Subject: Six-axis robot arm for machine tending

Hello,

We make small industrial robots and sell them through dealers, who build them into cells with their own grippers. We need a six-axis arm that loads and unloads machine tools, about 1,500 a year.

It should carry 7 kg at a reach of 908 mm to the wrist centre. The allowed load moments are 16.2 N m on the fourth and fifth axes and 6.86 N m on the sixth. Waist and shoulder should reach 250°/s and the tool roll 600°/s. Cells wrap round the arm, so the waist needs at least 420° of travel in all. It should return to a taught point within ±0.03 mm. It will work two shifts a day, and should move full load anywhere in its reach without rests.

The outstretched forearm and wrist must enter a 160 mm square door, without the customer's plugs. No cable or hose may run outside, where it could snag. At the forearm, dealers need eight inputs and eight outputs at 24 V, and two air lines for 6 mm hose at 5 bar. Two people install it, so keep it under 75 kg. It works indoors, protected to IP40.

The tool side is ISO 9409-1-31.5-4-M5. The foot takes four M8 bolts on a 205 mm square. Our controller stands in its own cabinet and has 200 V three-phase servo outputs and 24 V brake outputs. The arm must not drop when power fails, and must still know its position after a month unplugged.

We have milling, turning, grinding, sheet metal, welding, painting and assembly in house. Outside we use foundries, forges, extruders, plastic and rubber moulders, stampers, gear cutters, printing bureaus, platers, board assemblers and the usual motion suppliers.

Regards,
Head of product

---

## What the load asks of each joint

I split the reach into a 435 mm upper arm and a 470 mm forearm, whose axis lies 50 mm above the elbow axis: 435 + √(470² + 50²) = 908 mm. The flange stands 85 mm beyond the wrist centre.

Seven kilograms weigh 68.7 N. The allowed 16.2 N m puts that weight up to 236 mm from the wrist centre. The worst case is the arm level, at full reach, with this offset. The shoulder then holds 68.7 × (0.908 + 0.236) = 79 N m of payload and an estimated 98 N m of the arm's own weight.

Repeatability rules out ordinary gearing. One arc minute of play at the shoulder moves the flange by 993 × 0.00029 = 0.29 mm. All six joints therefore get strain wave reducers with crossed roller bearings.

## Keeping the joints narrow and the cables inside

| Choice | Taken | Alternative, and why it loses |
|---|---|---|
| Motors at J2 and J5 | Beside the reducer, with a belt | In line, the motor ends 286 mm from the mid-plane at J2 instead of 150, and 147 mm instead of 70 at J5. That forearm misses the 160 mm door. |
| Cables at J2 and J3 | Through a hollow stub on the far side of a fork, bore 66 and 42 mm | Through the reducer, the bores are 36 and 29 mm, and the bundle leaves outside the belt, which widens that side. |
| J2 motor | Long 60 mm frame, 750 W | An 80 mm frame lifts the shoulder's roof until about 2 mm remain to the upper arm's hub, instead of 13. |
| Waist stop | A loose dog between turret and base | A fixed lug on a fixed stop gives less than 360°. |

J6 needs no belt: its motor sits directly behind its reducer in the wrist.

## Torque, joint by joint

Continuous output is motor torque × belt ratio × gear ratio × 0.7 for losses. At J2 that is 2.4 × 46/34 × 81 × 0.7 = 184 N m.

| Joint | Held, N m | Motor gives | Reducer rated | Drive's peak |
|---|---|---|---|---|
| J1 | acceleration only | 184 | 153 | 395 |
| J2 | 177 | 184 | 153 | 395 |
| J3 | about 76, estimated | 87 | 82 | 178 |
| J4 | about 17 with the wrist's own weight | 18.8 | 27 | 66 |
| J5 | about 17 with the wrist's own weight | 17.9 | 24 | 51 |
| J6 | 6.86 | 11.2 | 11 | 23 |

J2 is the tight one. Its 177 N m is over the torque for nominal gear life, though within the set's 217 N m limit for the average, and the motor has only 4 % in hand. The load falls as the arm draws in, but full load has to move at full reach too, without rests. The same size at 100 to 1 is rated at 178 N m, which leaves nothing for acceleration. J2 therefore needs a larger gear set and more motor torque at the joint.

J5 is short in fast cycles too. Beside its held load, its motor has √(17.9² − 17²) = 5.6 N m of effective torque left. At full reach and load, each rad/s² at the shoulder asks 7 × 0.236 × 1.144 = 1.9 N m of J5, so above about 3 rad/s² effective the arm needs pauses. Before release, stronger drives for J2 and J5 have to be worked out, with room for them in the shoulder's fork and in a forearm that still passes the door. The model doesn't have them yet: it shows the drives in the table.

At J6, a motor of half the torque would give 5.6 N m, too little. J4 takes a flat size 25 for its 29 mm bore, because the harness passes through it; the size 20 has 10 mm.

Speed fits too. At 321°/s the J2 motor turns at 53.5 × 81 × 46/34 = 5,860 rpm, against 6,000.

## Forks, stubs and bolted outputs

In each fork the reducer's bearing alone sets the link's sideways place. The seat of the ball bearing on the far stub is 0.5 mm deeper than the bearing, whose outer ring is bonded where it settles, so the two do not fight.

The J2 output is held by twelve M5 screws on a 70 mm circle. At about 10.7 kN each and a friction of 0.15, they hold 12 × 10.7 × 0.15 × 35 = 674 N m, against a peak of 395. A bare head would press on the aluminium with 10,700 / 33 = 324 MPa. A 12 mm hardened washer brings that to 120 MPa.

## Stopping past the software limits

A lug on the turret pushes the dog along a rail until it meets a rubber buffer, 241° either way. At J2 the upper arm lands on 20 mm rubber pads. At J3 and J5 a hardened pin runs in a groove and meets acetal. At J3 the drive's peak presses 178 / 0.046 = 3.9 kN on 12.1 × 11 mm, or 29 MPa.

## What each piece is made of

| Pieces | Material | Process, and what it asks |
|---|---|---|
| Base, shoulder, upper arm, elbow, forearm, wrist housing | A356 | Gravity die cast round a core, then milled: 1.2° draft from the mid-plane, 2 mm stock on machined faces |
| Connector cover | A356 | Gravity die cast, drilled in one jig |
| Turret | ductile iron | Sand cast, turned, stop lug milled |
| Tool flange, J2 stub | C45 | Turned |
| J3 and J5 stubs | 7075-T6 | Turned |
| Reducer pulleys, wrist ring, J5 cable tube | 6061-T6 | Turned; pulley teeth milled |
| Side and elbow covers | PC-ABS | Injection moulded, 2.5 mm walls |
| Motor plates, bottom plate | S235 | Laser cut |
| J4 guide tube | S235 | Sawn from tube, milled |
| Tie plates, brackets, bridge, belt guard, battery tray | DC01 | Laser cut, folded where needed |
| Stop dog | S355 | Laser cut, grooved |
| Connector, service and hatch plates | 5052-H32 | Laser cut |
| J1 cable tube | acetal | Moulded with 0.55° of draft; collar and window form with it |
| J4 cable tube, harness carrier, J3 and J5 buffers | acetal | Turned, laser cut, milled |
| Pads, waist buffers | NBR | Pressed in a mould |
| Gaskets | foam | Die cut |
| Battery board | FR4 | Etched and populated |

The links are closed hollow shapes. Pressure die casting cannot take the sand cores that form them, and milling from solid cannot reach inside. At 1,500 a year a permanent mould is well used.

Motors with brakes and absolute encoders, reducers, belts, bearings, seals, sockets and fittings are bought. The reducers hold stock gear sets in housings to our drawing.

## Where the harness takes the turns

At J1 the bundle lies in a slack winding under the belt guard, with 925 mm free, and goes up a tube that turns with the turret. It crosses J2 and J3 through the stubs. At J4 it lies still in a steel tube, and a 565 mm loop rolls round the forearm's wall. The J6 leads take the wrist pitch in a 485 mm winding. Wires sharing the bundle with motor phases are insulated for 600 V.

Three lithium AA cells in the base keep the encoders' turn counts. At about 2 Ah a cell, and 0.4 mA for each encoder, they last 6,000 / 2.4 = 2,500 hours.

## Building and servicing it

Waist reducer, motor and belt go into the base first, then dog, seal, turret and shoulder. Each forked link is set in place and its reducer pushed in from outside. The output screws are reached from the opposite side before the stub closes it. Forearm, roll guide and wrist follow, then the harness, and covers last. Motor plates have slots with 2 mm of travel to tension the belts. A 4 mm pin sets each joint's origin.

The waist motor's screws and that reducer's second grease port are reached from below, so this work takes the arm off its stand. The J1 and J4 belts encircle the harness, which must come out before they can be changed.

## Check against the brief

| Target | Verdict |
|---|---|
| 7 kg at 908 mm | To be tested: J2 holds 177 N m against the motor's 184, a 4 % margin that rests on the estimated own weight |
| Full load anywhere without rests | Missed: fast cycles at full reach and load need pauses, since the motors of J2 and J5 have only 4 and 5 % over their held loads, and J2 is over its nominal-life torque |
| Two shifts a day | Not shown: the life of gears and belts has to be worked out for this duty, at J2 with the larger gear set |
| Load moments | J6 met: 11 against 6.86 N m. J4 and J5 not shown: with the wrist's estimated weight they hold about 17 N m against 18.8 and 17.9. The wrist must be weighed, and J5's stronger drive sized to suit |
| Speeds | Met: 288, 321 and 720°/s |
| Waist travel 420° | Met: 480° |
| ±0.03 mm | To be tested |
| 160 mm door | Met: 140 × 133 mm, tool socket included |
| Nothing outside | Met |
| Signals and air at the forearm | Met: 18-pole socket, two unions |
| Under 75 kg | Met by estimate as drawn: about 67 kg. The stronger J2 and J5 drives must fit into the 8 kg left |
| IP40 | To be tested; the battery drawer's gap is 0.5 mm |
| Tool and foot patterns | Met: four M5 on a 31.5 mm circle, four 9 mm holes on a 205 mm square |
| Controller outputs | Met: 200 V motors, 24 V brakes |
| No drop on power failure | A brake on every axis; holding to be tested |
| A month unplugged | Met by calculation: about 100 days |

Other weak spots:
- The J1 and J5 windings have no proven margin in flexing, and need a life test before release.
- A full-speed hit at J3 with full load can damage the stop pin and groove. Pin, groove and buffer have to be resized for its energy before release.
- Over the connector box, an overrun that squeezes the shoulder pad could bring the arm onto the cover. Only the controller's 120° limit on J2 guards against that, so a lower cover or a firmer pad still has to be worked out.
- First castings need an X-ray for small voids.

design.py (build123d, millimetres) builds the pieces and their assembly, and ends with product, the parts list, where each made piece names the folder of its shop programs. Its other words: bodies: what moves as one, the first standing still; joins: how the copies of a body hold; joints: a tree, each at 0 in the pose drawn; stops: copies that meet at the end of a range; couples: gears, screws, belts and cables; followers: pushed along until they touch; order: each copy with the way it comes from, and how far; show: about six seconds of the product at work; stands: false if it is held, hung or bolted down; mounted: what a wall, door or bench holds; pushed: stays until it is moved on; carries: the load of its use; yearly: how many are made in a year; spec: the ratings, loads, sizes and flows of such a product; drives: what moves each axis; tools: tool points with their payload; harnesses: wires and cables with their ends, holds and runs, cut to length; tolerances: datums, sizes and fits that matter, by piece. Part 1 of 4:

FILE: design.py
"""Six-axis industrial robot arm: 7 kg payload, 908 mm reach, belt-driven strain wave joints, all cables inside."""
import math
from collections import defaultdict, namedtuple
from functools import cache

from build123d import *


# ---------------------------------------------------------------- axes
# In each link's own frame x points forward, y to the drive side and z up. The cables run on the -y side.
SHOULDER_H = 400
UPPER_L = 435
ELBOW_OFFSET = 50
FORE_L = 470
WRIST_L = 85
POSE = {"J1": -56.5, "J2": 22.5, "J3": 91, "J4": 0, "J5": 58, "J6": 0}
RANGE = {"J1": (-240, 240), "J2": (-110, 130), "J3": (0, 162), "J4": (-200, 200), "J5": (-120, 120), "J6": (-360, 360)}
# While the waist points the arm over the connector box (145 to 215 either way), the controller holds J2 under 120.
SPEED = {"J1": 288, "J2": 321, "J3": 360, "J4": 337, "J5": 450, "J6": 720}

# ---------------------------------------------------------------- common sizes
DRAFT = 1.2  # castings, from the parting at y = 0
STOCK = 2  # on cast faces that are machined
LEAD = 0.5  # lead-in chamfers
EDGE_BREAK = 0.3  # on the cut edges that a hand meets
PLAY = 0.04  # off the shaft of a pilot
PRESS = 0.02  # off the reamed hole of a pin
SLIP = 0.02  # on the hole that its other end slides into
TIGHT = 0.01  # a support bearing is pressed onto its stub: the middle of k6
BOND = 0.03  # its outer ring finds its own place in the link and is bonded there, with a compound that lets go warm
FLOAT = 0.5  # the seat is so much deeper, since the reducer's bearing alone locates the link
STUB_PLAY = 0.15  # off its pilot, so that a stub finds the reducer's axis before it is screwed down
GASKET = 1  # as squeezed
COVER_WALL = 2.5
Thread = namedtuple("Thread", "pitch clear head key")
METRIC = {3: Thread(0.5, 3.4, 5.5, 2.5), 4: Thread(0.7, 4.5, 7, 3), 5: Thread(0.8, 5.5, 8.5, 4), 6: Thread(1, 6.6, 10, 5)}
WASHERS = {3: (7, 0.5), 4: (9, 1), 5: (12, 1.5)}  # hardened and captive; they keep a preloaded head under 140 MPa on the casting
# Origins: a 4 mm pin goes through cheek and hub at J2, J3 and J5, and lies in two half-round notches across the seam at J1, J4 and J6
ORIGIN = {"J2": 0, "J3": 90, "J5": 0}
ORIGIN_PIN, ORIGIN_DEPTH = 4, 6

# ---------------------------------------------------------------- drives
# Strain wave units. z = 0 is the flange's face on the output side; nose and out stand before it, flange and cover behind.
# Each holds a stock gear set, with the length of flexspline and the rating of its form; housing, bearing and output are to the robot maker's drawing.
# In N m: rated gives the nominal life at 2000 rpm, lasting is the limit for the average torque, peak that for starts and stops; rpm is the input's limit in grease.
Reducer = namedtuple("Reducer", "size form length ratio od flange pcd bolts m body cover nose out out_d out_pcd out_bolts out_m bore hub hub_pcd hub_bolts nipple rated lasting peak rpm grams")
REDUCERS = {32: Reducer(32, "hat", 35, 80, 142, 26, 132, 12, 5, 115, 8, 12, 20, 97, 70, 12, 5, 36, 50, 43, 6, 52.5, 153, 217, 395, 4800, 4360),
            25: Reducer(25, "hat", 29, 80, 110, 12, 102, 12, 4, 90, 5, 22, 26, 76, 50, 12, 4, 29, 42, 35.5, 6, 41, 82, 113, 178, 5600, 2100),
            "25 flat": Reducer(25, "flat hat", 19, 50, 110, 12, 102, 12, 4, 90, 15, 0, 9, 76, 46, 8, 4, 29, 42, 35.5, 6, 38, 27, 38, 69, 5600, 1450),
            20: Reducer(20, "flat cup", 14, 80, 76, 6, 69, 12, 3, 60, 4, 15, 18, 46, 34, 8, 3, 10, 22, 16, 4, 25, 24, 33, 51, 6500, 600),
            17: Reducer(17, "flat cup", 12.5, 50, 72, 8, 66, 8, 3, 60, 14, 0, 10, 54, 47, 6, 3, 8, 16, 0, 0, 0, 11, 18, 23, 7300, 600)}
SIDE_PORT = -120  # the size 32 has a second grease port in its rim, so far round from the motor
DRAIN_PORT = -90  # the smaller ones have theirs in the input cover, so far round from the nipple
PORT_DEPTH, GREASE_WAY = 4.5, 2  # a port's M4 thread, and the passage from there to the gear set
DRAIN_L, DRAIN_SEAL_D, DRAIN_SEAL_T = 4, 7, 1  # a drain screw seats on its bonded seal before its tip can reach the gear set
# AC servo motors with brake and absolute encoder. z = 0 is the flange's face, the shaft points to +z.
Motor = namedtuple("Motor", "frame pilot pcd m flange shaft reach key stator brake encoder sockets plug watts torque amps grams")
MOTORS = {"Waist": Motor(80, 70, 90, 6, 8, 19, 30, 6, 72, 30, 19, "side", "Mini-Fit 2x3", 750, 2.4, 4.8, 3100),
          "Shoulder": Motor(60, 50, 70, 5, 7, 14, 30, 5, 108, 34, 22, "end", "Mini-Fit 2x3", 750, 2.4, 4.8, 2700),
          "Elbow": Motor(60, 50, 70, 5, 7, 14, 30, 5, 70, 34, 22, "end", "Micro-Fit 2x3", 400, 1.3, 2.6, 1800),
          "Wrist": Motor(40, 30, 46, 4, 4, 8, 19, 3, 60, 18, 12, "side", "Micro-Fit 2x3", 100, 0.32, 0.8, 700),
          "Flange": Motor(40, 30, 46, 4, 4, 8, 19, 3, 60, 18, 12, "leads", "Micro-Fit 2x3", 100, 0.32, 0.8, 700)}
SOCKETS = {"Mini-Fit 2x3": (14.2, 10, 9), "Micro-Fit 2x3": (10.3, 7.3, 6), "JST GH 7": (10.4, 4.6, 3)}  # mouth and depth
OUTLET_AT, OUTLET_W, OUTLET_H = 20, 10, 6.5  # the moulded hood of a motor with leads, which leave it along the motor toward its tail
SPIGOT = 2.5  # height of a motor's pilot
CAM_WALL, SHAFT_M, SHAFT_THREAD = 3, 3, 6  # a screw clamps a wall in the last wave generator's bore to the tapped end of its motor's shaft
# HTD belts, 5M and 3M, with their pulleys to ISO 13050 H. A tooth and a groove are (height, radius, radius at the land).
Profile = namedtuple("Profile", "width land back tooth groove face rim hub set_screw seat web")
PROFILES = {5: Profile(12, 0.57, 1.2, (2.06, 1.49, 0.43), (2.16, 1.56, 0.5), 13, 1, 8, 4, 3, 3),
            3: Profile(6, 0.38, 0.85, (1.17, 0.85, 0.25), (1.28, 0.91, 0.3), 6.6, 0.7, 5, 3, 1.5, 2)}
FLANK = 7  # a groove opens by so much a side
Drive = namedtuple("Drive", "size motor pitch motor_teeth teeth belt_teeth plate")
DRIVES = {"J1": Drive(32, "Waist", 5, 34, 46, 85, 80), "J2": Drive(32, "Shoulder", 5, 34, 46, 93, 60), "J3": Drive(25, "Elbow", 5, 34, 40, 110, 60),
          "J4": Drive("25 flat", "Wrist", 3, 34, 56, 85, 40), "J5": Drive(20, "Wrist", 3, 34, 34, 112, 40), "J6": Drive(17, "Flange", 0, 1, 1, 0, 0)}
# Motor plates by frame size: x runs away from the reducer; half the outline, and the slots' x and y.
Plate = namedtuple("Plate", "t half slots_x slots_y m")
PLATES = {80: Plate(6, [(-31, 53, 9), (-14, 53, 9), (32, 32, 8)], (-30, -14), 53, 5),
          60: Plate(5, [(-24, 38, 7.5), (2, 38, 7.5), (24, 24, 6)], (-23, 1), 38, 5),
          40: Plate(4, [(-15, 28, 6.5), (15, 28, 6.5)], (-12, 12), 28, 4)}
SLOT_TRAVEL = 2
# Far side of a fork: ball bearing and hollow stub; origin: where the hole for the origin pin lies on the bolt circle.
Support = namedtuple("Support", "d od width bore pilot flange t pcd m origin")
SUPPORTS = {"J2": Support(80, 100, 10, 66, 102, 136, 6, 118, 5, 180), "J3": Support(50, 65, 7, 42, 66, 112, 8, 92, 4, 0), "J5": Support(35, 47, 7, 31, 48, 76, 4, 64, 3, 180)}
STUB_BOLTS = 6
# Opposite that hole a hardened pin runs in a groove of the hub. At each end it meets an acetal buffer, and after the stroke the groove's metal end,
# before the links meet each other. seat and buffer: how deep the buffer's seat is, and the angle that it takes.
Stop = namedtuple("Stop", "pin length groove stroke seat buffer")
STOPS = {"J3": Stop(14, 36, 16.5, 2.4, 11, 28), "J5": Stop(8, 22, 9.5, 3.6, 6, 22)}
PIN_PLAY = 0.3  # the pin is pressed into the stub and floats with it; the cheek's hole is so much wider, and backs it in a hit
BUFFER_TIGHT = 0.08
STOP_BEYOND, DOG_BEYOND = 0.5, 1  # the stops begin so far past the software limit; the rolls J4 and J6 have the software limit only
# Cable tubes that line the fast hollow shafts and the wrist's stub: outside, inside, length, collar and its thickness.
TUBES = {"J1": (35, 30.5, 116, 60, 3), "J4": (28, 25.5, 48, 39, 2), "J5": (30, 27.5, 36, 47, 2)}
TUBE_DRAFT, WINDOW_DRAFT = 0.55, 3  # the waist's tube is moulded
TUBE_ROOT, GATE_FLAT = 1.2, 28.5  # the radius under its collar, and the flat on the rim that keeps the gate's vestige off the turret
COLLAR_PLAY = {"J1": 0.4, "J4": 0.1, "J5": 0.1}
# At J1, J4 and J5 the cables lie still in a tube, leave it by a window, and take the turn by bending round it:
# at J1 and J5 in a slack winding, like a clock spring, and at J4 in a loop that rolls round the forearm's wall.
Window = namedtuple("Window", "width height turn")
WINDOWS = {"J1": Window(22, 31, 150), "J5": Window(26, 16.5, 0)}
WINDOW_CORNER = 5.5
TUBE_DOWEL_PCD = 52  # a dowel in the turret drives the waist's tube
CARRIER, CARRIER_EYE = [(0, 0, 25), (43, 0, 11)], [(42, 0)]
CARRIER_T, CARRIER_BORE, CARRIER_AT, CARRIER_TURN = 6, 33.7, -85, -60
GUIDE_D, GUIDE_WALL, GUIDE_FROM, GUIDE_L, GUIDE_TURN = 25, 2, -26, 292, -75  # the roll's tube stands still, and reaches from the elbow into the forearm
GUIDE_WINDOW = (184, 234)
TUBE_TIES = {"J4": (100, 251, 14), "J5": (90, -28, 7.5)}  # a pair of holes: how far round from the window, where along the tube, and how far apart
TIE_HOLE = 4.5

# ---------------------------------------------------------------- base
FOOT = 245
FOOT_T, FOOT_CREST = 18, 22  # under the bolts' heads, and at the parting
FOOT_CORNER = 12
FOOT_PITCH = 205  # four M8 bolts to the stand
FOOT_HOLE, FOOT_SPOT = 9, 20
COLUMN_R = 111
COLUMN_IN, COLUMN_BORE = 103, 95  # at the mouth and further down
COLLAR_R, COLLAR_H = 116, 36
BASE_H = 227
BOX_BACK, BOX_HALF, BOX_BOTTOM, BOX_TOP = -140, 80, 11, 219
RIB_LEVELS = (116, 211)
RIB_T, RIB_OUT = 8, 10
DECK = 109  # the waist reducer's seat
LEDGE = 89  # the waist motor's seat
# The waist's stop: a lug on the turret takes a loose dog along a track on the deck, until that meets a rubber buffer
TRACK, TRACK_R, TRACK_W, DOG_T = 121.5, 83, 20, 20
LUG_ROOT, LUG_HALF, DOG_HALF, LUG_CORNER = 53, 8, 12, 4
RAIL_W, RAIL_H, DOG_PLAY = 4, 3, 0.25  # the dog rides on a rail along the track's inner edge
DOG_GROOVE = TRACK_R - TRACK_W / 2 + DOG_PLAY - (RAIL_W + 1) / 2
LUG_TOP = TRACK + DOG_T + 1  # above it the turret overhangs the dog, and keeps it on its track
DOG_TRAVEL = RANGE["J1"][1] + DOG_BEYOND + LUG_HALF + DOG_HALF - 180
TRACK_END = 124  # degrees to the dowel in a buffer's round end
GREASE_HOLE = 20  # the grease gun's way through the column
GUARD = [(0, 0, 62), (112, 0, 26)]  # keeps the harness off the waist's belt
GUARD_POSTS = [(x, y) for x in (-30, 30) for y in (-43, 43)]
GUARD_T, GUARD_LIFT = 1.5, 18
BOTTOM_MOUTH = [(0, 0, 94), (-94, 52, 17), (-94, -52, 17)]
FENCE_T, FENCE_H, FENCE_ENDS = 6, 51, (-26, 35)  # a wall between the waist's winding and the panel's service loops
BOTTOM_RECESS = [(0, 0, 108), (-98, 57, 19), (-98, -57, 19)]
BOTTOM_DEPTH, BOTTOM_T = 9.5, 5
BOTTOM_SCREWS = [(101, 0), (50, 88), (50, -88), (-52, 87), (-52, -87)]
BRACKET_AT, EARTH_AT = (0, -80), (-28, -77)
WAIST_SEAL = (200, 212, 7)
REAR_COVER_H, REAR_WALL = 17, 4
REAR_SCREWS = [(y, z) for y in (-71.5, 71.5) for z in (21.5, 96, 209.5)]
PANEL_W, PANEL_H, PANEL_Z, PANEL_T = 132, 66, 52, 2
PANEL_SCREWS = [(y, PANEL_Z + z) for y in (-46, 0, 46) for z in (-28, 28)]
PANEL_SOCKETS = [(-40, PANEL_Z), (40, PANEL_Z)]
PANEL_UNIONS = [(-9, 40), (9, 40)]
PANEL_EARTH = (0, 69)
TRAY_Y, TRAY_W, TRAY_Z, TRAY_H, TRAY_L, TRAY_T = 44, 28, 150, 78, 70, 1.5  # the batteries' drawer
TRAY_PLAY = 0.5  # round the drawer's leg in its window, where the lid covers nothing: the 1 mm wire of IP40 stays out
TRAY_SCREWS = [(-57, TRAY_Z - 46), (-57, TRAY_Z + 46)]
BOARD_L, BOARD_W, BOARD_T, BOARD_LIFT = 62, 76, 1.6, 4.5
STANDOFF_D = 4.2
BOARD_HOLES = [(x, y) for x in (-26, 26) for y in (-33.5, 33.5)]
CELL_ROWS = (14, -3.6, -21.2)  # three AA holders
CELL_PEGS = [(23.2 * s, y - 6 * s) for y in CELL_ROWS for s in (1, -1)]

# ---------------------------------------------------------------- turret
TURRET_R, TURRET_IN, TURRET_FLANGE = 69, 47, 17
TURRET_PILOT, TURRET_SEAT = 3, 200.15
TURRET_PCD = 180
SEAL_LEAD = (1.5, 4)  # the flange's lower edge goes through the seal's lip first: 20 degrees
TURRET_MOUTH = (73, 21)  # radius and depth of the cone that gives the harness room under the shoulder motor
TURRET_ANGLES, TURRET_DOWEL = (11, 30), 140

# ---------------------------------------------------------------- shoulder; outlines are circles (x, z, r), anticlockwise, r < 0 where hollow
DRUM_BOTTOM = BASE_H + 1 - SHOULDER_H
DRUM_SEAT = -159  # under the heads of the turret's screws
CHEEK_LEAN = 5  # the cheeks' tails point a little forward
CHEEK = [(0, 0, 90), (-18, -129, 40), (18, -129, 40)]
CHEEK_SCREWS = [(s * x, z) for s in (1, -1) for x, z in ((63, 50), (74.5, -34), (61, -86))]
CHEEK_IN, CHEEK_FLOOR, CHEEK_DECK, CHEEK_OUT = 76, 88, 108, 120
ROOF = [(-150, -220, 5), (150, -220, 5), (148, -192, 5), (11.5, -132, 39.5), (-148, -184, 5)]
ROOF_INSIDE = [(-150, -220, 5), (150, -220, 5), (145, -198, 5), (11.5, -132, 34.2), (-146, -191, 5)]
LASHING_X, LASHING_LOW, LASHING_HIGH = 75, -161, -104  # pads for the transport brackets
LASHING_HOLES = [(s * y, z) for s in (1, -1) for y, z in ((92, -112), (108, -112), (100, -150))]
# The upper arm comes down on a rubber pad at each end of its range; the pads lie in pockets of the roof, over the turret's screws.
# It can squeeze a pad to half its height, over 4 degrees, and is then still clear of the roof.
PAD = [(-15, -48, 5), (4, -48, 5), (-66, 0, 89), (4, 48, 5), (-15, 48, 5)]
PAD_X, PAD_TOPS = 93, ((-125.3, 32), (-130.7, 25))  # height and slope, in front and behind
PAD_T, PAD_SCREW, PAD_SEAT = 20, [(12, 0)], 3
SHOULDER_COVER_H = 29

# ---------------------------------------------------------------- upper arm
HUB_R, TRUNK_HALF = 80, 74
ARM_SIDE = [(0, 0, HUB_R), (195, 140, -157), (75, 244, -52), (31, 383, 38), (0, UPPER_L, 72), (308, 205, 402)]
ARM_WALL = 5
ARM_SEAT_WALL = 7  # round the support bearing: thin enough to be fed through the side wall
ARM_RIBS = [(-100, -54, 152, 160), (0, 60, 152, 160)]  # (x, x, z, z), behind the places that meet the pads
RAMP = ((62, 140), (94, 194))  # (y, z): from the trunk's side up to the fork's
ARM_LUG, ARM_LUG_OUT = [(-74, 107, 9), (-76, 134, 9)], 11
ARM_LUG_CORE = 3.5  # the lugs are cored from inside on this radius
ARM_GATE = (-93.6, 0, 205)  # a flat where the gate is milled off
FORK_IN, FORK_FLOOR, FORK_OUT = 70, 80, 92
FORK_ROOT = 305
ARM_LEAN = -12  # of the covers and the belt
ARM_COVER = [(0, 0, 68), (0, -185, 52)]
FORK_RELIEF = [(-30, -132, 8), (30, -132, 8), (42, -66, 8), (-42, -66, 8)]  # where the floor under a cover is thinner
CABLE_NOTCH = (-58, -33, 211, 240)  # (x, x, z, z): the harness passes the elbow motor's end here
ARM_SCREWS = [(s * x, z) for s in (1, -1) for x, z in ((30.5, 53), (55, -42), (49, -122), (24, -221))]
ARM_COVER_H = 24

# ---------------------------------------------------------------- elbow; rows are (x, half width, bottom, top, corner radius)
ELBOW_HALF = 68
ELBOW_HUB = [(0, 0, 60), (57, -58, 7), (70, 10, 14)]
ELBOW_BACK, ELBOW_FRONT = -62, 100
ELBOW_ROWS = [(-64, 60, -40, 82, 36), (-25, 62, -42, 95, 40), (20, 63, -38, 106, 46), (62, 63, -26, 112, 56), (102, 63, -13.5, 113.5, 62)]
ELBOW_WALL = 4.5
ELBOW_SCREWS = [(y, z) for y in (-43.5, 43.5) for z in (-23.5, 65.5)]
ELBOW_DOME = [(0, *ELBOW_ROWS[0][1:]), (14, 58, -38, 76, 35), (28, 54, -34, 68, 34), (40, 47, -27, 58, 30), (48, 39, -19, 48, 25), (53, 27, -7, 35, 17)]  # the back cover
WELL_MOUTH, WELL_TURN = 15, 40  # the back cover's lower wells open outward from this height, so far round from straight down
BRIDGE_Y, BRIDGE_Z, BRIDGE_TONGUE = 51, 24, 58
ELBOW_EARTH = [(-BRIDGE_Y, 44)]
ELBOW_CREST, ELBOW_CREST_HALF = [(-48, 62, 5), (30, 80, 5), (8, 88, 19), (-48, 86, 5)], 33  # the raised back
CHIN_HOLES = [(0, y) for y in (12, 28)]  # M4, for the user's cable clamp
ROLL_SEAT, ROLL_WALL = 88, 12
ROLL_SEAL = (100, 116, 6)

# ---------------------------------------------------------------- forearm
FORE_ROWS = [(91, 63, -63.5, 63.5, 62), (150, 62, -62, 62, 59), (205, 64.5, -59, 59, 49), (260, 68.5, -56, 56, 33),
             (315, 70, -54, 54, 27), (370, 70, -52, 52, 27), (420, 70, -49.5, 49.5, 27), (FORE_L, 70, -47, 47, 27)]
FORE_WALL = 4
FORE_BACK = ELBOW_FRONT + 1
PRONG_IN, PRONG_FLOOR, PRONG_OUT = 40, 47, 53
PRONG_ROOT = 393
ROOT_HOLE = 56  # the way to the roll reducer's screws
NECK_PAD, NECK_PAD_HALF = (112, 148, 50, 65), 13  # (x, x, z, z): the flat on top of the neck
FORE_COVER_FROM = 272
FORE_POCKET = [(286, -40, 8), (FORE_L, 0, 40), (286, 40, 8)]
FORE_SCREWS = [(x, s * z) for s in (1, -1) for x, z in ((284, 43), (366, 42), (420, 39.5))]
SERVICE_L, SERVICE_W, SERVICE_T = 104, 66, 2
SERVICE_AT, HATCH_AT = (283, 57), (330, -57)  # (x, z) of the plates on top and underneath
SERVICE_SCREWS = [(x, y) for x in (-46, 46) for y in (-27, 27)]
SERVICE_SOCKET, SERVICE_UNIONS = (2, 0), [(30, -10), (30, 10)]
SERVICE_BRACKET, SERVICE_BRACKET_TURN = -26, -30

# ---------------------------------------------------------------- wrist
WRIST_HALF = 38
WRIST_SIDE = [(-3, 0, 48), (-24, 0, 36), (-3, 0, 48), (50, -36, 6), (50, 36, 6)]
WRIST_WALL, WRIST_INSIDE = 4.5, -26.5
WRIST_HOLES = [(y, z) for y in (-29, 29) for z in (-32, 32)]  # M3, for the user's cable clamp
LEAD_WAY, LEAD_WAY_HALF = -29, 9  # the channel along which the flange motor's hood and leads slide in
WRIST_FACE = 54
RING_D, RING_END, RING_SUNK = 76, 69, 3.5
FLANGE_D, FLANGE_BACK, FLANGE_FRONT = 76, 70, 79
FLANGE_GROOVE, GROOVE_W, GROOVE_DEPTH = 63, 6, 6  # in its back, to save weight
TOOL_SPIGOT, TOOL_RECESS, TOOL_PCD, TOOL_M, TOOL_PIN = 40, 20, 31.5, 5, 5  # ISO 9409-1-31.5-4-M5
TOOL_BANDS = {TOOL_SPIGOT: [-0.039, 0], TOOL_RECESS: [0, 0.021], TOOL_PIN: [0, 0.012]}  # its h8, H7 and H7

# ---------------------------------------------------------------- cable plates and panel parts
TIE_T = 2
TIE_TONGUES = {60: (44, 14), 40: (-46, 10)}  # length toward the joint, and width
BRACKET_LEGS = {"base": 90, "forearm": 22}
BRACKET_W, BRACKET_PITCH, BRACKET_FOOT = 30, 18, 10
WASHER_T, NUT_H, LUG_T = 0.5, 3.2, 0.8  # on an M4 earth screw
BULKHEADS = {"Tool socket": (18, 22, 10, 12), "Air union": (12, 15, 5, 14)}  # thread, head, outside, inside
# Push-pull flange receptacles, size 5, with crimp contacts; they are part of the harness, and are screwed to the panel from behind.
SHELL_D, SHELL_OUT, SHELL_IN, SHELL_FLANGE, SHELL_T, SHELL_PITCH = 35, 5, 24, 44.5, 4, 36.5
SHELL_DEPTH = 18  # the plug goes in so far, and latches in a groove
SHELL_SCREWS = [(x * SHELL_PITCH / 2, y * SHELL_PITCH / 2) for x in (1, -1) for y in (1, -1)]
RECEPTACLES = {"Power socket": (4.3, (1, 6, 12, 18), 1.6), "Signal socket": (3.2, (1, 6, 12, 19, 25), 1)}  # pitch, contacts ring by ring, contact


# ================================================================ sketches and bodies that several pieces share
def side(y):
    """The side view's plane at y; its normal points to -y."""
    return Plane.XZ.offset(-y)


def turned(points, angle):
    """Points or circles turned about the origin."""
    c, s = math.cos(math.radians(angle)), math.sin(math.radians(angle))
    return [(x * c - y * s, x * s + y * c, *rest) for x, y, *rest in points]


def ring(pcd, count, start=None):
    """The points of a bolt circle, astride the x axis unless start says otherwise."""
    return [turned([(pcd / 2, 0)], (180 / count if start is None else start) + 360 * k / count)[0] for k in range(count)]


def corners(x0, x1, y0, y1, r):
    """The circles of a rounded rectangle."""
    return [(x0 + r, y0 + r, r), (x1 - r, y0 + r, r), (x1 - r, y1 - r, r), (x0 + r, y1 - r, r)]


def grown(circles, by):
    return [(x, y, r + by) for x, y, r in circles]


def tangents(circles):
    """For each circle: where the outline arrives on it, the middle of its arc, and where the outline leaves."""
    normals = [math.atan2(b[1] - a[1], b[0] - a[0]) - math.acos((a[2] - b[2]) / math.dist(a[:2], b[:2])) for a, b in zip(circles, [*circles[1:], circles[0]])]
    arcs = []
    for k, (x, y, r) in enumerate(circles):
        sweep = (normals[k] - normals[k - 1]) % math.copysign(math.tau, r)
        arcs.append([(x + r * math.cos(normals[k - 1] + f * sweep), y + r * math.sin(normals[k - 1] + f * sweep)) for f in (0, 0.5, 1)])
    return arcs


def outline(circles):
    """The face that a band round these circles encloses."""
    arcs = tangents(circles)
    with BuildSketch() as sketch:
        with BuildLine():
            for k, arc in enumerate(arcs):
                Line(arcs[k - 1][2], arc[0])
                ThreePointArc(*arc)
        make_face()
    return sketch.sketch


def sector(inside, outside, half, corner):
    """A piece of a ring astride the x axis."""
    with BuildSketch() as sketch:
        with BuildLine():
            near, far = CenterArc((0, 0), inside, -half, 2 * half), CenterArc((0, 0), outside, -half, 2 * half)
            Line(near @ 0, far @ 0)
            Line(near @ 1, far @ 1)
        make_face()
        fillet(sketch.vertices(), corner)
    return sketch.sketch


def arc_slot(r, start, end, width, height):
    """A curved bar with round ends, raised from z = 0."""
    with BuildPart() as body:
        with BuildSketch():
            SlotArc(Edge.make_circle(r, start_angle=start, end_angle=end), width)
        extrude(amount=height, dir=(0, 0, 1))
    return body.part


def slab(circles, height, edge=0.0, taper=0.0, foot=0.0):
    """An outline raised from z = 0, with draft and with radii at its top edge and its foot."""
    with BuildPart() as body:
        extrude(outline(circles), amount=height, taper=taper)
        if edge:
            fillet(body.faces().sort_by(Axis.Z)[-1].edges(), edge)
        if foot:
            fillet(body.faces().sort_by(Axis.Z)[0].edges(), foot)
    return body.part


def drafted(circles, half, edge=0.0):
    """A side outline drawn out both ways from the parting, with draft."""
    with BuildPart() as body:
        add(side(0) * slab(circles, half, edge, DRAFT))
        mirror(about=Plane.XZ)
    return body.part


def across(circles, y0, y1, edge=0.0):
    """A side outline between two values of y."""
    return side(max(y0, y1)) * slab(circles, abs(y1 - y0), edge, foot=edge)


def spun(profile, radii=()):
    """A profile (r, z) turned about z; radii: (index of a corner, its radius)."""
    with BuildPart() as body:
        with BuildSketch(Plane.XZ) as sketch:
            Polygon(*profile, align=None)
            for k, r in radii:
                fillet(sketch.vertices().sort_by_distance((*profile[k], 0))[0], r)
        revolve(axis=Axis.Z)
    return body.part


def section(x, half, bottom, top, r, wall=0.0):
    """A rounded section across x whose top and bottom fall away from the parting by the draft."""
    half, bottom, top, r, a = half - wall, bottom + wall, top - wall, r - wall, math.radians(DRAFT)
    y = half - r
    drop = y * math.tan(a) + r / math.cos(a)
    edges = []
    for s in (1, -1):
        upper, lower = ([(x, s * (y + r * math.sin(t)), z + way * (r * math.cos(t) - drop)) for t in (a, math.pi / 4, math.pi / 2)] for z, way in ((top, 1), (bottom, -1)))
        edges += [Edge.make_line((x, 0, top), upper[0]), Edge.make_three_point_arc(*upper), Edge.make_line(upper[2], lower[2]),
                  Edge.make_three_point_arc(*lower[::-1]), Edge.make_line(lower[0], (x, 0, bottom))]
    return Wire(edges)


def lofted(rows, wall=0.0):
    return Solid.make_loft([section(*row, wall) for row in rows])


def disc(d, z0, z1, bore=0.0):
    return spun([(bore / 2, z0), (d / 2, z0), (d / 2, z1), (bore / 2, z1)])


def frame(origin, x, z):
    return Location(Plane(origin, x_dir=x, z_dir=z))


def ahead(place, z=0.0):
    """The face at z that looks along the frame's axis."""
    return place * Pos(0, 0, z)


def behind(place, z=0.0):
    """The face at z that looks against the frame's axis."""
    return place * Pos(0, 0, z) * Rot(180, 0, 0)


# ================================================================ features; each works on the piece in hand, from a face whose z points out of the metal
CENTRE = [(0, 0)]


def raise_at(face, points, body):
    add([face * Pos(*p) * body for p in points])


def cut_at(face, points, body):
    add([face * Pos(*p) * body for p in points], mode=Mode.SUBTRACT)


def face_off(face):
    cut_at(face, CENTRE, disc(1500, 0, 300))


def drill(face, points, d, depth, above=1.0):
    cut_at(face, points, disc(d, -depth, above))


def bore(face, d, depth, points=CENTRE, lead=LEAD):
    """A seat with its lead-in."""
    cut_at(face, points, spun([(0, -depth), (d / 2, -depth), (d / 2, -lead), (d / 2 + lead + 0.2, 0.2), (0, 0.2)]))


def tap_drill(m, depth):
    """Diameter and depth of the hole under a blind thread."""
    return m - METRIC[m].pitch, depth + 2 * METRIC[m].pitch


def tap(face, points, m, depth):
    core, deep = tap_drill(m, depth)
    cut_at(face, points, spun([(0, -deep), (core / 2, -deep), (core / 2, -depth), (m / 2, -depth), (m / 2, 1), (0, 1)]))


def origin_notch(joint, half):
    """Half 0 is in the link that carries the joint, half 1 in the link that it turns."""
    drill(NOTCHES[joint][half], CENTRE, ORIGIN_PIN, ORIGIN_DEPTH)


# ================================================================ where the drives sit
def belt_centres(drive):
    """The distance of the pulleys that the belt's length gives."""
    half = drive.pitch * (drive.belt_teeth - (drive.teeth + drive.motor_teeth) / 2) / 4
    return half + math.sqrt(half ** 2 - (drive.pitch * (drive.teeth - drive.motor_teeth) / math.tau) ** 2 / 2)


def reduction(unit):
    """A cup turns against its input; a hat turns with it, and gives one more than its nominal ratio."""
    return -unit.ratio if "cup" in unit.form else unit.ratio + 1


def belt_level(drive):
    """The middle of the belt, in the reducer's frame."""
    unit, teeth = REDUCERS[drive.size], PROFILES[drive.pitch]
    return -unit.flange - unit.cover - 1 - teeth.rim - teeth.face / 2


def slots(size):
    return [(x, s * PLATES[size].slots_y) for x in PLATES[size].slots_x for s in (1, -1)]


def leaning(angle):
    return (math.sin(math.radians(angle)), 0, -math.cos(math.radians(angle)))


X, Y, Z = Vector(1, 0, 0), Vector(0, 1, 0), Vector(0, 0, 1)
UNIT = {joint: REDUCERS[drive.size] for joint, drive in DRIVES.items()}
# A reducer's frame in the link that carries it (x toward the motor), and in the link that it turns.
SEAT = {"J1": frame((0, 0, DECK), -X, Z), "J2": frame((0, CHEEK_FLOOR, 0), leaning(CHEEK_LEAN), -Y), "J3": frame((0, FORK_FLOOR, UPPER_L), leaning(ARM_LEAN), -Y),
        "J4": frame((ROLL_SEAT, 0, ELBOW_OFFSET), -Z, X), "J5": frame((FORE_L, PRONG_FLOOR, 0), -X, -Y), "J6": frame((WRIST_FACE + UNIT["J6"].flange, 0, 0), -Y, X)}
HUB = {"J1": frame((0, 0, DECK - SHOULDER_H), X, Z), "J2": frame((0, CHEEK_FLOOR, 0), X, -Y), "J3": frame((0, FORK_FLOOR, 0), X, -Y),
       "J4": frame((ROLL_SEAT, 0, 0), -Z, X), "J5": frame((0, PRONG_FLOOR, 0), X, -Y), "J6": frame((WRIST_FACE + UNIT["J6"].flange, 0, 0), Z, X)}
HUB_FLOOR = {"J1": 12, "J2": 10.5, "J3": 9, "J4": 9, "J5": 4.5, "J6": 3.5}  # what the output screws clamp
HUB_EYE = {"J1": 44, "J2": 50, "J3": 36, "J4": 34, "J5": 22}
HUB_WAY = 22  # how deep the bearing's bore is cored
# Forks: half the width of the hub, and the y of a cheek's inner face, floor and rim.
Fork = namedtuple("Fork", "hub inner floor rim")
FORKS = {"J2": Fork(TRUNK_HALF, CHEEK_IN, CHEEK_FLOOR, CHEEK_OUT), "J3": Fork(ELBOW_HALF, FORK_IN, FORK_FLOOR, FORK_OUT), "J5": Fork(WRIST_HALF, PRONG_IN, PRONG_FLOOR, PRONG_OUT)}
MOTOR_LEVEL = {"J1": LEDGE - DECK, "J2": CHEEK_FLOOR - CHEEK_DECK, "J3": 0, "J4": -47, "J5": 0}
MOTOR_AT = {joint: (ahead if joint == "J4" else behind)(SEAT[joint] * Pos(belt_centres(DRIVES[joint]), 0), z) for joint, z in MOTOR_LEVEL.items()}
MOTOR_AT["J6"] = ahead(SEAT["J6"], -UNIT["J6"].flange - UNIT["J6"].cover)
PLATE_SEAT = {joint: behind(MOTOR_AT[joint], PLATES[40].t) if joint == "J4" else MOTOR_AT[joint] for joint in MOTOR_LEVEL}
TIE_SEAT = {joint: ahead(SEAT[joint] * Pos(belt_centres(DRIVES[joint]), 0), 2 * fork.floor - MOTOR_LEVEL[joint]) for joint, fork in FORKS.items()}
STUB_SEAT = {joint: ahead(SEAT[joint], 2 * fork.floor) for joint, fork in FORKS.items()}
# The faces that covers and plates sit on.
FOOT_FACE = frame((0, 0, 0), X, -Z)
BRACKET_FACE = frame((*BRACKET_AT, DECK), -Y, -Z)
EARTH_FACE = frame((*EARTH_AT, DECK), X, -Z)
REAR_FACE = frame((BOX_BACK, 0, 0), -Y, -X)
DRUM_FACE = frame((0, 0, DRUM_BOTTOM), X, -Z)
LASHING_FACE = frame((LASHING_X, 0, 0), Y, X)
CHEEK_FACES = [Rot(0, -CHEEK_LEAN, 0) * frame((0, -s * CHEEK_OUT, 0), X * s, Y * -s) for s in (1, -1)]
FORK_FACES = [Pos(0, 0, UPPER_L) * Rot(0, -ARM_LEAN, 0) * frame((0, -s * FORK_OUT, 0), X * s, Y * -s) for s in (1, -1)]
ELBOW_FACE = frame((ELBOW_BACK, 0, 0), -Y, -X)
PRONG_FACES = [frame((0, -s * PRONG_OUT, 0), X, Y * -s) for s in (1, -1)]
SERVICE_FACE = frame((SERVICE_AT[0], 0, SERVICE_AT[1]), X, Z)
HATCH_FACE = frame((HATCH_AT[0], 0, HATCH_AT[1]), X, -Z)
TRAY_FACE = frame((-TRAY_T, 0, TRAY_L - BOARD_L / 2 - 1), Z, -X)
GREASE_PORT = Rot(0, 0, SIDE_PORT) * frame((UNIT["J1"].od / 2, 0, -UNIT["J1"].flange / 2), Z, X)  # in the reducer's frame
GREASE_FACE = ahead(SEAT["J1"] * GREASE_PORT, COLUMN_R - UNIT["J1"].od / 2)
PAD_FACES = [Rot(0, 0, turn) * Pos(PAD_X, 0, z) * Rot(0, slope, 0) * Pos(0, 0, -PAD_T) for turn, (z, slope) in zip((0, 180), PAD_TOPS)]
CHIN = [Vector(x, 0, z) for x, z in (tangents(ELBOW_HUB)[1][2], tangents(ELBOW_HUB)[2][0])]
CHIN_FACE = frame((CHIN[0] + CHIN[1]) / 2, CHIN[0] - CHIN[1], (CHIN[0] - CHIN[1]).cross(Y))
# The tubes that carry the windings' inner ends, in their links; x looks out of the window.
TUBE_AT = {"J1": ahead(HUB["J1"], UNIT["J1"].out) * Rot(0, 0, WINDOWS["J1"].turn), "J4": frame((GUIDE_FROM, 0, ELBOW_OFFSET), Z, X) * Rot(0, 0, GUIDE_TURN),
           "J5": frame((0, SUPPORTS["J5"].width + FLOAT - WRIST_HALF, 0), X, Y) * Rot(0, 0, WINDOWS["J5"].turn)}
TUBE_DOWEL = ring(TUBE_DOWEL_PCD, 1, WINDOWS["J1"].turn)
CARRIER_SCREW = Rot(0, 0, -CARRIER_TURN) * frame((-CARRIER[0][2], 0, CARRIER_T / 2), Z, -X)
# The origin notches, on the two faces of a seam; x points away from the joint's axis.
NOTCHES = {"J1": (Pos(COLUMN_R, 0, BASE_H), DRUM_FACE * Pos(COLUMN_R, 0)),
           "J4": (frame((ELBOW_FRONT, 0, ELBOW_ROWS[-1][3]), Z, X), frame((FORE_BACK, 0, ELBOW_ROWS[-1][3] - ELBOW_OFFSET), Z, -X)),
           "J6": (frame((0, -RING_D / 2, RING_END - WRIST_FACE), -Y, Z), frame((FLANGE_D / 2, 0, FLANGE_BACK - WRIST_FACE - UNIT["J6"].flange), X, -Z))}
FOOT_BOLTS = [(x * FOOT_PITCH / 2, y * FOOT_PITCH / 2) for x, y in ((1, 1), (-1, 1), (-1, -1), (1, -1))]
TURRET_BOLTS = [p for a in TURRET_ANGLES for s in (1, -1) for p in ring(TURRET_PCD, 2, s * a)]
BRACKET_HOLES = [(0, -BRACKET_PITCH / 2), (0, BRACKET_PITCH / 2)]
BRIDGE_HOLES = [(-BRIDGE_Y, BRIDGE_Z), (BRIDGE_Y, BRIDGE_Z)]
BUFFER_DOWELS = [ring(2 * TRACK_R, 1, s * TRACK_END)[0] for s in (1, -1)]
REAR_OUTLINE = corners(-BOX_HALF, BOX_HALF, BOX_BOTTOM + 2, BOX_TOP - 1, 8)
SERVICE_OUTLINE = corners(-SERVICE_L / 2, SERVICE_L / 2, -SERVICE_W / 2, SERVICE_W / 2, 5)
SERVICE_MOUTH = corners(10 - SERVICE_L / 2, SERVICE_L / 2 - 10, 10 - SERVICE_W / 2, SERVICE_W / 2 - 10, 8)
SERVICE_REBATE = grown(SERVICE_MOUTH, 5)
RIM = 4  # the land that a cover's gasket lies on


def origin_hole(joint):
    """In the stub's frame."""
    return ring(SUPPORTS[joint].pcd, 1, SUPPORTS[joint].origin)


def stop_pin(joint):
    return turned(origin_hole(joint), 180)


def origin_angle(joint):
    """Where the origin hole lies in the hub's frame."""
    hole = (STUB_SEAT[joint] * Pos(*origin_hole(joint)[0])).position - STUB_SEAT[joint].position
    return math.degrees(math.atan2(hole.Z, hole.X))


def stop_arc(joint, more=0):
    """From where to where the stop pin runs, in the hub's frame; the groove goes on by more."""
    start = origin_angle(joint) + 180 - ORIGIN[joint]
    return start + RANGE[joint][0] - STOP_BEYOND - more, start + RANGE[joint][1] + STOP_BEYOND + more


def bearing_depth(joint):
    """At the wrist, the cable tube's collar lies under the bearing."""
    return SUPPORTS[joint].width + FLOAT + (TUBES[joint][4] if joint in TUBES else 0)


def earth_hole(joint):
    """A link's earth screw stands on the pad beside its cable plate."""
    return slots(DRIVES[joint].plate)[2:3]


# ================================================================ the skin: each link's outside as it is cast, stock included
@cache
def base_skin():
    with BuildPart() as skin:
        add(drafted(corners(-FOOT / 2 - 5, FOOT / 2 + 5, -5, FOOT_CREST, 4), FOOT / 2 + STOCK))
        add(spun([(0, 5), (COLLAR_R, 5), (COLLAR_R, COLLAR_H), (COLUMN_R, COLLAR_H + 5), (COLUMN_R, BASE_H + STOCK), (0, BASE_H + STOCK + 3)], [(2, 5), (3, 8)]))
        add(drafted(corners(BOX_BACK - 5, -20, BOX_BOTTOM, BOX_TOP + 1, 5), BOX_HALF, 3))
        with BuildSketch():  # no cutter reaches the rim's upright edges between the ribs, so their chamfer is cast
            x, y = BOX_BACK + 2 * LEAD, BOX_HALF + LEAD
            Polygon((x, y), (x - 7, y), (x - 7, y - 7), align=None)
            mirror(about=Plane.XZ)
        extrude(amount=BASE_H, mode=Mode.SUBTRACT)
        for z in RIB_LEVELS:
            for way in (1, -1):
                rib = slab(corners(BOX_BACK + 1, -50, -RIB_T / 2 - 0.5, RIB_T / 2 + 0.5, 3.5), RIB_OUT + 5, 2, 3)
                add(Pos(0, way * (BOX_HALF - 5), z) * Rot(-90 * way, 0, 0) * rib)
    return skin.part


@cache
def shoulder_skin():
    with BuildPart() as skin:
        add(spun([(0, DRUM_BOTTOM - STOCK - 3), (COLUMN_R, DRUM_BOTTOM - STOCK), (COLUMN_R, -128), (60, -92), (0, -88)], [(2, 16)]))
        add(drafted(grown(turned(CHEEK, CHEEK_LEAN), CHEEK_OUT * math.tan(math.radians(DRAFT))), CHEEK_OUT + STOCK))
        add(drafted(corners(40, LASHING_X + 2, LASHING_LOW, LASHING_HIGH, 6), CHEEK_OUT - 4, 2))
    return skin.part


@cache
def shoulder_gap():
    """The room between the cheeks, above the roof of the drum."""
    with BuildPart() as gap:
        add(drafted(corners(-130, 130, -172, 112, 30), CHEEK_IN))
        add(across(ROOF, -CHEEK_OUT, CHEEK_OUT), mode=Mode.SUBTRACT)
        for face in PAD_FACES:
            raise_at(face, CENTRE, slab(grown(PAD, 0.5), PAD_T))
    return gap.part


@cache
def arm_skin():
    (y0, z0), (y1, z1) = RAMP
    with BuildPart() as skin:
        with BuildSketch(Plane.YZ):
            Polygon((-y0, z0), (y0, z0), (y1, z1), (y1, 2 * UPPER_L), (-y1, 2 * UPPER_L), (-y1, z1), align=None)
        wide = extrude(amount=200, both=True)
        add(drafted(ARM_SIDE, FORK_OUT + 2 * STOCK), mode=Mode.INTERSECT)
        add(drafted(ARM_SIDE, TRUNK_HALF, 7) - wide)
        add(drafted(ARM_LUG, TRUNK_HALF + ARM_LUG_OUT, 3))
    return skin.part


@cache
def arm_gap():
    """The room between the arms of the fork; it runs down the front, where the forearm folds in."""
    return drafted([(-115, FORK_ROOT + 10, 10), (-24, FORK_ROOT - 36, -36), (42, 215, 10), (70, 240, 25), (70, UPPER_L + 70, 25), (-100, UPPER_L + 70, 25)], FORK_IN)


@cache
def elbow_skin():
    with BuildPart() as skin:
        add(lofted(ELBOW_ROWS))
        add(drafted(ELBOW_HUB, ELBOW_HALF, 2))
        add(drafted(ELBOW_CREST, ELBOW_CREST_HALF, 3))
    return skin.part


@cache
def fore_body(wall=0.0):
    """Forearm and side covers as one flowing body: a round neck, a rounded box and a barrel nose."""
    nose = Face(section(*FORE_ROWS[-1], wall)).split(Plane.XY, Keep.TOP)
    with BuildPart() as body:
        add(lofted(FORE_ROWS, wall))
        revolve(nose, Axis((FORE_L, 0, 0), (0, 1, 0)), 180)
    return body.part


@cache
def fore_skin():
    with BuildPart() as skin:
        add(fore_body())
        add(drafted(corners(*NECK_PAD, 3), NECK_PAD_HALF, 1.5))
        for face in (SERVICE_FACE, HATCH_FACE):
            add(face * drafted(corners(-SERVICE_L / 2 - 2, SERVICE_L / 2 + 2, -25, STOCK + 1, 3), SERVICE_W / 2 + 1))
        with BuildSketch():  # the covers' places
            Polygon((FORE_COVER_FROM + 3, PRONG_OUT + STOCK), (2 * FORE_L, PRONG_OUT + STOCK), (2 * FORE_L, 90), (FORE_COVER_FROM + 1, 90), align=None)
            mirror(about=Plane.XZ)
        extrude(amount=90, both=True, mode=Mode.SUBTRACT)
    return skin.part


@cache
def fore_gap():
    return drafted(corners(PRONG_ROOT, FORE_L + 70, -72, 72, 12), PRONG_IN)


@cache
def wrist_skin():
    return drafted(WRIST_SIDE, WRIST_HALF, 3)


# ================================================================ what the cores leave hollow
def plate_pads(size, high, low):
    """The two cast pads under a motor plate's slots."""
    plate = PLATES[size]
    return [Pos(0, 0, low) * slab([(x, s * plate.slots_y, 6) for x in plate.slots_x], high - low) for s in (1, -1)]


def cheek_pockets(joint, faces, pocket, screws, m, deck=0):
    """The pockets in both cheeks of a fork, with their bosses, pads, windows and cored bores."""
    fork, unit, support, size = FORKS[joint], UNIT[joint], SUPPORTS[joint], DRIVES[joint].plate
    deep, window = fork.rim - fork.floor + STOCK, size / 2 + 1.5
    with BuildPart() as room:
        for face in faces:
            add(ahead(face, -deep) * slab(pocket, deep + STOCK + 1, foot=3))
            cut_at(face, screws, disc(2 * m + 6, -deep - 1, STOCK))
        cut_at(behind(SEAT[joint]), CENTRE, disc(unit.od + 6, -STOCK - 1, STOCK))
        cut_at(STUB_SEAT[joint], CENTRE, disc(support.flange, -STOCK - 1, STOCK))
        for face in (PLATE_SEAT[joint], TIE_SEAT[joint]):
            for pad in plate_pads(size, STOCK, -deck - STOCK - 1):
                cut_at(face, CENTRE, pad)
            add(ahead(face, -28) * slab(corners(-window - 0.5, window + 0.5, -window, window, 9 if size > 40 else 4), 28 + STOCK + 1))
        raise_at(behind(SEAT[joint]), CENTRE, disc(unit.body - 2 * STOCK, fork.inner - fork.floor - 1, STOCK + 1))
        raise_at(STUB_SEAT[joint], CENTRE, disc(support.pilot - 2 * STOCK, fork.inner - fork.floor - 1, STOCK + 1))
    return room.part


def hub_cores(joint):
    """The cored ways through the hub that a fork holds."""
    fork, unit, support = FORKS[joint], UNIT[joint], SUPPORTS[joint]
    near, far = fork.floor - fork.hub, fork.floor + fork.hub
    eye, seat, way = HUB_EYE[joint] / 2, unit.out_d / 2 - STOCK, support.od / 2 - STOCK
    return HUB[joint] * spun([(0, near - 1), (seat, near - 1), (seat, unit.out - STOCK), (eye, unit.out - STOCK), (eye, far - HUB_WAY), (way, far - HUB_WAY), (way, far + 1), (0, far + 1)])

@cache
def base_room():
    unit = UNIT["J1"]
    eye, pad, top, rim, crest = unit.body / 2 - STOCK, unit.od / 2 + 1, TRACK + RAIL_H, TRACK_R + TRACK_W / 2 - 1, TRACK + DOG_T
    with BuildPart() as room:
        add(spun([(0, FOOT_T + 6), (COLUMN_BORE, FOOT_T + 6), (COLUMN_BORE, DECK + STOCK), (pad, DECK + STOCK), (pad, DECK - STOCK), (eye, DECK - STOCK), (eye, top), (rim, top), (rim, crest),
                  (COLUMN_BORE, crest + 3), (COLUMN_BORE, BASE_H - 30), (COLUMN_IN, BASE_H - 20), (COLUMN_IN, BASE_H + 8), (0, BASE_H + 8)], [(1, 5), (2, 5)]))
        for s in (1, -1):  # the buffers' abutments
            add(disc(2 * COLUMN_R, top, crest, 2 * TRACK_R - TRACK_W + 2) & across(corners(-COLUMN_R, BUFFER_DOWELS[0][0], 0, BASE_H, 1), s * 40, s * COLUMN_R), mode=Mode.SUBTRACT)
        add(across(corners(BOX_BACK - 16, -70.5, BOX_BOTTOM + 8, BOX_TOP - 7, 6), 7 - BOX_HALF, BOX_HALF - 7, 4))
        for low, high in ((FOOT_T + 10, DECK), (crest + 4, BOX_TOP - 10)):
            add(across(corners(-90, -50, low, high, 5), 7.5 - BOX_HALF, BOX_HALF - 7.5, 3))
        add(Pos(0, 0, -8) * slab(BOTTOM_MOUTH, FOOT_T + 22))
        r, floor = BOTTOM_MOUTH[0][2], BOX_BOTTOM + 8
        fence = spun([(r, -9), (r + 25, -9), (r + 25, floor), (r + FENCE_T, floor), (r + FENCE_T, FENCE_H), (r, FENCE_H)], [(3, 2), (4, 2.5), (5, 2.5)])
        add(fence & across(corners(BOX_BACK, 0, -20, DECK, 1), *FENCE_ENDS), mode=Mode.SUBTRACT)
        for s in (1, -1):
            add(across(corners(-105, -73, LEDGE - STOCK, LEDGE + 11, 2), s * 45, s * BOX_HALF), mode=Mode.SUBTRACT)
        cut_at(BRACKET_FACE, BRACKET_HOLES, disc(12, -6, STOCK))
        cut_at(EARTH_FACE, CENTRE, disc(12, -6, STOCK))
        cut_at(REAR_FACE, REAR_SCREWS, disc(15, -16, 6))
    return room.part


@cache
def shoulder_room():
    with BuildPart() as room:
        add(spun([(0, DRUM_BOTTOM - 8), (82, DRUM_BOTTOM - 8), (82, DRUM_BOTTOM + 12), (COLUMN_IN, DRUM_BOTTOM + 12), (COLUMN_IN, -133), (50, -95), (0, -90)], [(3, 4), (4, 8)]))
        add(across(ROOF_INSIDE, -CHEEK_IN, CHEEK_IN), mode=Mode.INTERSECT)
        cut_at(Pos(0, 0, DRUM_BOTTOM), TURRET_BOLTS, disc(19, 2, 70))
        for face in PAD_FACES:
            cut_at(ahead(face, -8), CENTRE, slab(grown(PAD, 6), 2 * PAD_T))
        for turn in (0, 180):  # the pads' floors stand on the flange
            add(Rot(0, 0, turn) * across(corners(PAD_X - 13, COLUMN_R, DRUM_BOTTOM + 2, DRUM_SEAT + 12, 1), -42, 42), mode=Mode.SUBTRACT)
        raise_at(MOTOR_AT["J2"], CENTRE, disc(68.5, -CHEEK_DECK - CHEEK_IN - 6, CHEEK_IN - CHEEK_DECK + 6))
        add(cheek_pockets("J2", CHEEK_FACES, grown(CHEEK, -RIM), CHEEK_SCREWS, 4, CHEEK_DECK - CHEEK_FLOOR))
        cut_at(LASHING_FACE, LASHING_HOLES, disc(10, -13, 0))
    return room.part


@cache
def arm_room():
    unit, support, inner, far = UNIT["J2"], SUPPORTS["J2"], TRUNK_HALF - ARM_WALL, ahead(HUB["J2"], CHEEK_FLOOR + TRUNK_HALF)
    with BuildPart() as room:
        add(across([*grown(ARM_SIDE[:2], -ARM_WALL - 1), (-24, FORK_ROOT - 36, 36 - ARM_WALL), (-73, FORK_ROOT - ARM_WALL - 8, 8), (-48, 205, 40)], -inner, inner, 5))
        with BuildSketch(Plane.YZ.offset(-82)):  # the wall follows the ramp
            Polygon((0, 160), (inner - 2, 160), (inner + 17, 192), (inner + 17, 200), (inner - 2, 205), (0, 205), align=None)
            mirror(about=Plane.YZ)
        extrude(amount=96)
        add(across([(x, z, ARM_LUG_CORE) for x, z, _ in ARM_LUG], -inner - ARM_LUG_OUT, inner + ARM_LUG_OUT, 2))
        for rib in ARM_RIBS:
            add(across(corners(*rib, 3), -TRUNK_HALF, TRUNK_HALF), mode=Mode.SUBTRACT)
        cut_at(HUB["J2"], CENTRE, disc(unit.out_d + 16, 0, unit.out + HUB_FLOOR["J2"] + 1))
        cut_at(far, CENTRE, disc(support.od + 2 * ARM_SEAT_WALL, -13, 0))
        cut_at(far, ring(support.pcd, 1, origin_angle("J2")), disc(3 * ORIGIN_PIN, -ORIGIN_DEPTH - 3, 0))
        add(hub_cores("J2"))
        add(cheek_pockets("J3", FORK_FACES, grown(ARM_COVER, -RIM), ARM_SCREWS, 4))
        for face in FORK_FACES:
            raise_at(ahead(face, FORK_IN + ARM_WALL - FORK_OUT), CENTRE, slab(FORK_RELIEF, 6))
        add(across(corners(*CABLE_NOTCH, 11), -FORK_FLOOR, 5 - inner))
    return room.part


@cache
def elbow_room():
    unit, roll = UNIT["J3"], UNIT["J4"]
    with BuildPart() as room:
        add(lofted(ELBOW_ROWS, ELBOW_WALL))
        add(across([(0, 0, 54), (53, -51, 7), (62, 10, 14)], 7 - ELBOW_HALF, ELBOW_HALF - 7, 4))
        face_off(ahead(SEAT["J4"], -roll.flange - ROLL_WALL))
        cut_at(HUB["J3"], CENTRE, disc(unit.body + 12, 0, unit.out + HUB_FLOOR["J3"] + 1))
        cut_at(ahead(HUB["J3"], FORK_FLOOR + ELBOW_HALF), CENTRE, disc(SUPPORTS["J3"].pcd + 24, -STOPS["J3"].groove - 4, 0))
        cut_at(PLATE_SEAT["J4"], slots(40), disc(12, -25, STOCK))
        cut_at(ELBOW_FACE, ELBOW_SCREWS + BRIDGE_HOLES + ELBOW_EARTH, disc(14, -14, 4))
        add(hub_cores("J3"))
        raise_at(SEAT["J4"], CENTRE, disc(roll.body - 2 * STOCK, -roll.flange - roll.cover - 2, 0))
        raise_at(SEAT["J4"], CENTRE, disc(roll.pcd, STOCK - roll.flange, ELBOW_FRONT - ROLL_SEAT + STOCK + 1))
    return room.part


@cache
def fore_room():
    unit = UNIT["J4"]
    with BuildPart() as room:
        add(lofted(FORE_ROWS, FORE_WALL))
        with BuildSketch():
            start, step, end = ROLL_SEAT + unit.out + HUB_FLOOR["J4"] + 1, FORE_COVER_FROM - 6, PRONG_ROOT - 6
            Polygon((start, 0), (end, 0), (end, PRONG_IN - 1), (step, PRONG_IN - 1), (step, 80), (start, 80), align=None)
            mirror(about=Plane.XZ)
        extrude(amount=80, both=True, mode=Mode.INTERSECT)
        for face in (SERVICE_FACE, HATCH_FACE):
            cut_at(face, SERVICE_SCREWS, disc(11, -14, 0))
            add(ahead(face, -20) * slab(SERVICE_MOUTH, 25))
        add(cheek_pockets("J5", PRONG_FACES, FORE_POCKET, FORE_SCREWS, 3))
        add(across(corners(FORE_COVER_FROM - 16, 324, -33, 33, 8), -PRONG_FLOOR - 1, PRONG_FLOOR + 1))
        raise_at(HUB["J4"], CENTRE, disc(HUB_EYE["J4"] - 2 * STOCK, 0, 40))
        raise_at(frame((PRONG_ROOT, 0, 0), Y, X), CENTRE, disc(ROOT_HOLE, -10, 3))
    return room.part


@cache
def wrist_room():
    unit = UNIT["J5"]
    with BuildPart() as room:
        add(across([*grown(WRIST_SIDE[:3], -WRIST_WALL), (33, -32, 7), (33, 32, 7)], WRIST_WALL - WRIST_HALF, WRIST_HALF - WRIST_WALL, 3))
        for r, y0, y1 in ((unit.body / 2 + 5, PRONG_FLOOR - unit.out - HUB_FLOOR["J5"] - 1, WRIST_HALF), (SUPPORTS["J5"].pcd / 2 + 8, -WRIST_HALF, WRIST_INSIDE)):
            add(across([(0, 0, r), (45, -22, 5), (45, 22, 5)], y0, y1), mode=Mode.SUBTRACT)
        add(hub_cores("J5"))
        raise_at(SEAT["J6"], CENTRE, disc(44, -30, 0))
        add(across(corners(0, WRIST_FACE - 10, -LEAD_WAY_HALF, LEAD_WAY_HALF, 3), LEAD_WAY, 0, 2))
    return room.part


# ================================================================ the links
def flange_room(joint):
    """How high the metal stands round a flange: at the elbow, the bosses of the covers' top screws reach to the rim."""
    return FORKS[joint].rim - FORKS[joint].floor if joint == "J3" else STOCK


def machine_fork(joint, faces, screws, m):
    """Seats and threads in both cheeks: reducer and motor on one side, stub and cable plate on the other."""
    fork, unit, support, size = FORKS[joint], UNIT[joint], SUPPORTS[joint], DRIVES[joint].plate
    wall = fork.floor - fork.inner + 0.5
    for face in faces:
        tap(face, screws, m, 2 * m + 1)
    for face, flange, seat, holes, thread in ((behind(SEAT[joint]), unit.od, unit.body, ring(unit.pcd, unit.bolts), unit.m),
                                              (STUB_SEAT[joint], support.flange, support.pilot, ring(support.pcd, STUB_BOLTS), support.m)):
        drill(face, CENTRE, flange + 1, 0, flange_room(joint) + 1)
        bore(face, seat, wall)
        drill(face, holes, thread, wall)
    drill(STUB_SEAT[joint], origin_hole(joint), ORIGIN_PIN, wall)
    if joint in STOPS:
        drill(STUB_SEAT[joint], stop_pin(joint), STOPS[joint].pin + PIN_PLAY, wall)
    for face, holes in ((PLATE_SEAT[joint], slots(size)), (TIE_SEAT[joint], slots(size)[:2])):
        for s in (1, -1):
            cut_at(face, CENTRE, slab([(x, s * PLATES[size].slots_y, 6.5) for x in PLATES[size].slots_x], STOCK + 1))
        tap(face, holes, PLATES[size].m, 4 * PLATES[size].m - 4)
    tap(TIE_SEAT[joint], earth_hole(joint), 4, 14)


def machine_output_seat(joint, mouth):
    """The pilot, bolt holes and dowel hole that take a reducer's output."""
    unit, floor = UNIT[joint], behind(HUB[joint], UNIT[joint].out)
    bore(behind(HUB[joint], mouth), unit.out_d, unit.out - mouth)
    drill(floor, ring(unit.out_pcd, unit.out_bolts), METRIC[unit.out_m].clear, HUB_FLOOR[joint] + 2)
    drill(floor, ring(unit.out_pcd, 1), unit.out_m - PRESS, HUB_FLOOR[joint] + 2)


def machine_hub(joint):
    """Both ends of the hub in a fork: the output's seat, and the bearing's seat with the origin hole and the stop groove."""
    fork, unit, support = FORKS[joint], UNIT[joint], SUPPORTS[joint]
    near, far = fork.floor - fork.hub, ahead(HUB[joint], fork.floor + fork.hub)
    mouth = max(near, unit.nose + 1)
    if mouth > near:
        drill(behind(HUB[joint], near), CENTRE, unit.body + 2, mouth - near)
    machine_output_seat(joint, mouth)
    drill(ahead(HUB[joint], unit.out + HUB_FLOOR[joint]), ring(unit.out_pcd, unit.out_bolts) + ring(unit.out_pcd, 1), WASHERS[unit.out_m][0] + 1, 0, 2)
    bore(far, support.od + BOND, bearing_depth(joint))
    drill(far, ring(support.pcd, 1, origin_angle(joint)), ORIGIN_PIN, ORIGIN_DEPTH)
    if joint in STOPS:
        stop = STOPS[joint]
        for depth, more in ((stop.seat, stop.buffer), (stop.groove, stop.stroke)):
            cut_at(ahead(far, -depth), CENTRE, arc_slot(support.pcd / 2, *stop_arc(joint, more), stop.pin + 1, depth + 1))


def ledge_face(s):
    """What is milled off a ledge, in the waist motor's frame."""
    return corners(-48, -2, s * 52 - 15, s * 52 + 15, 14)
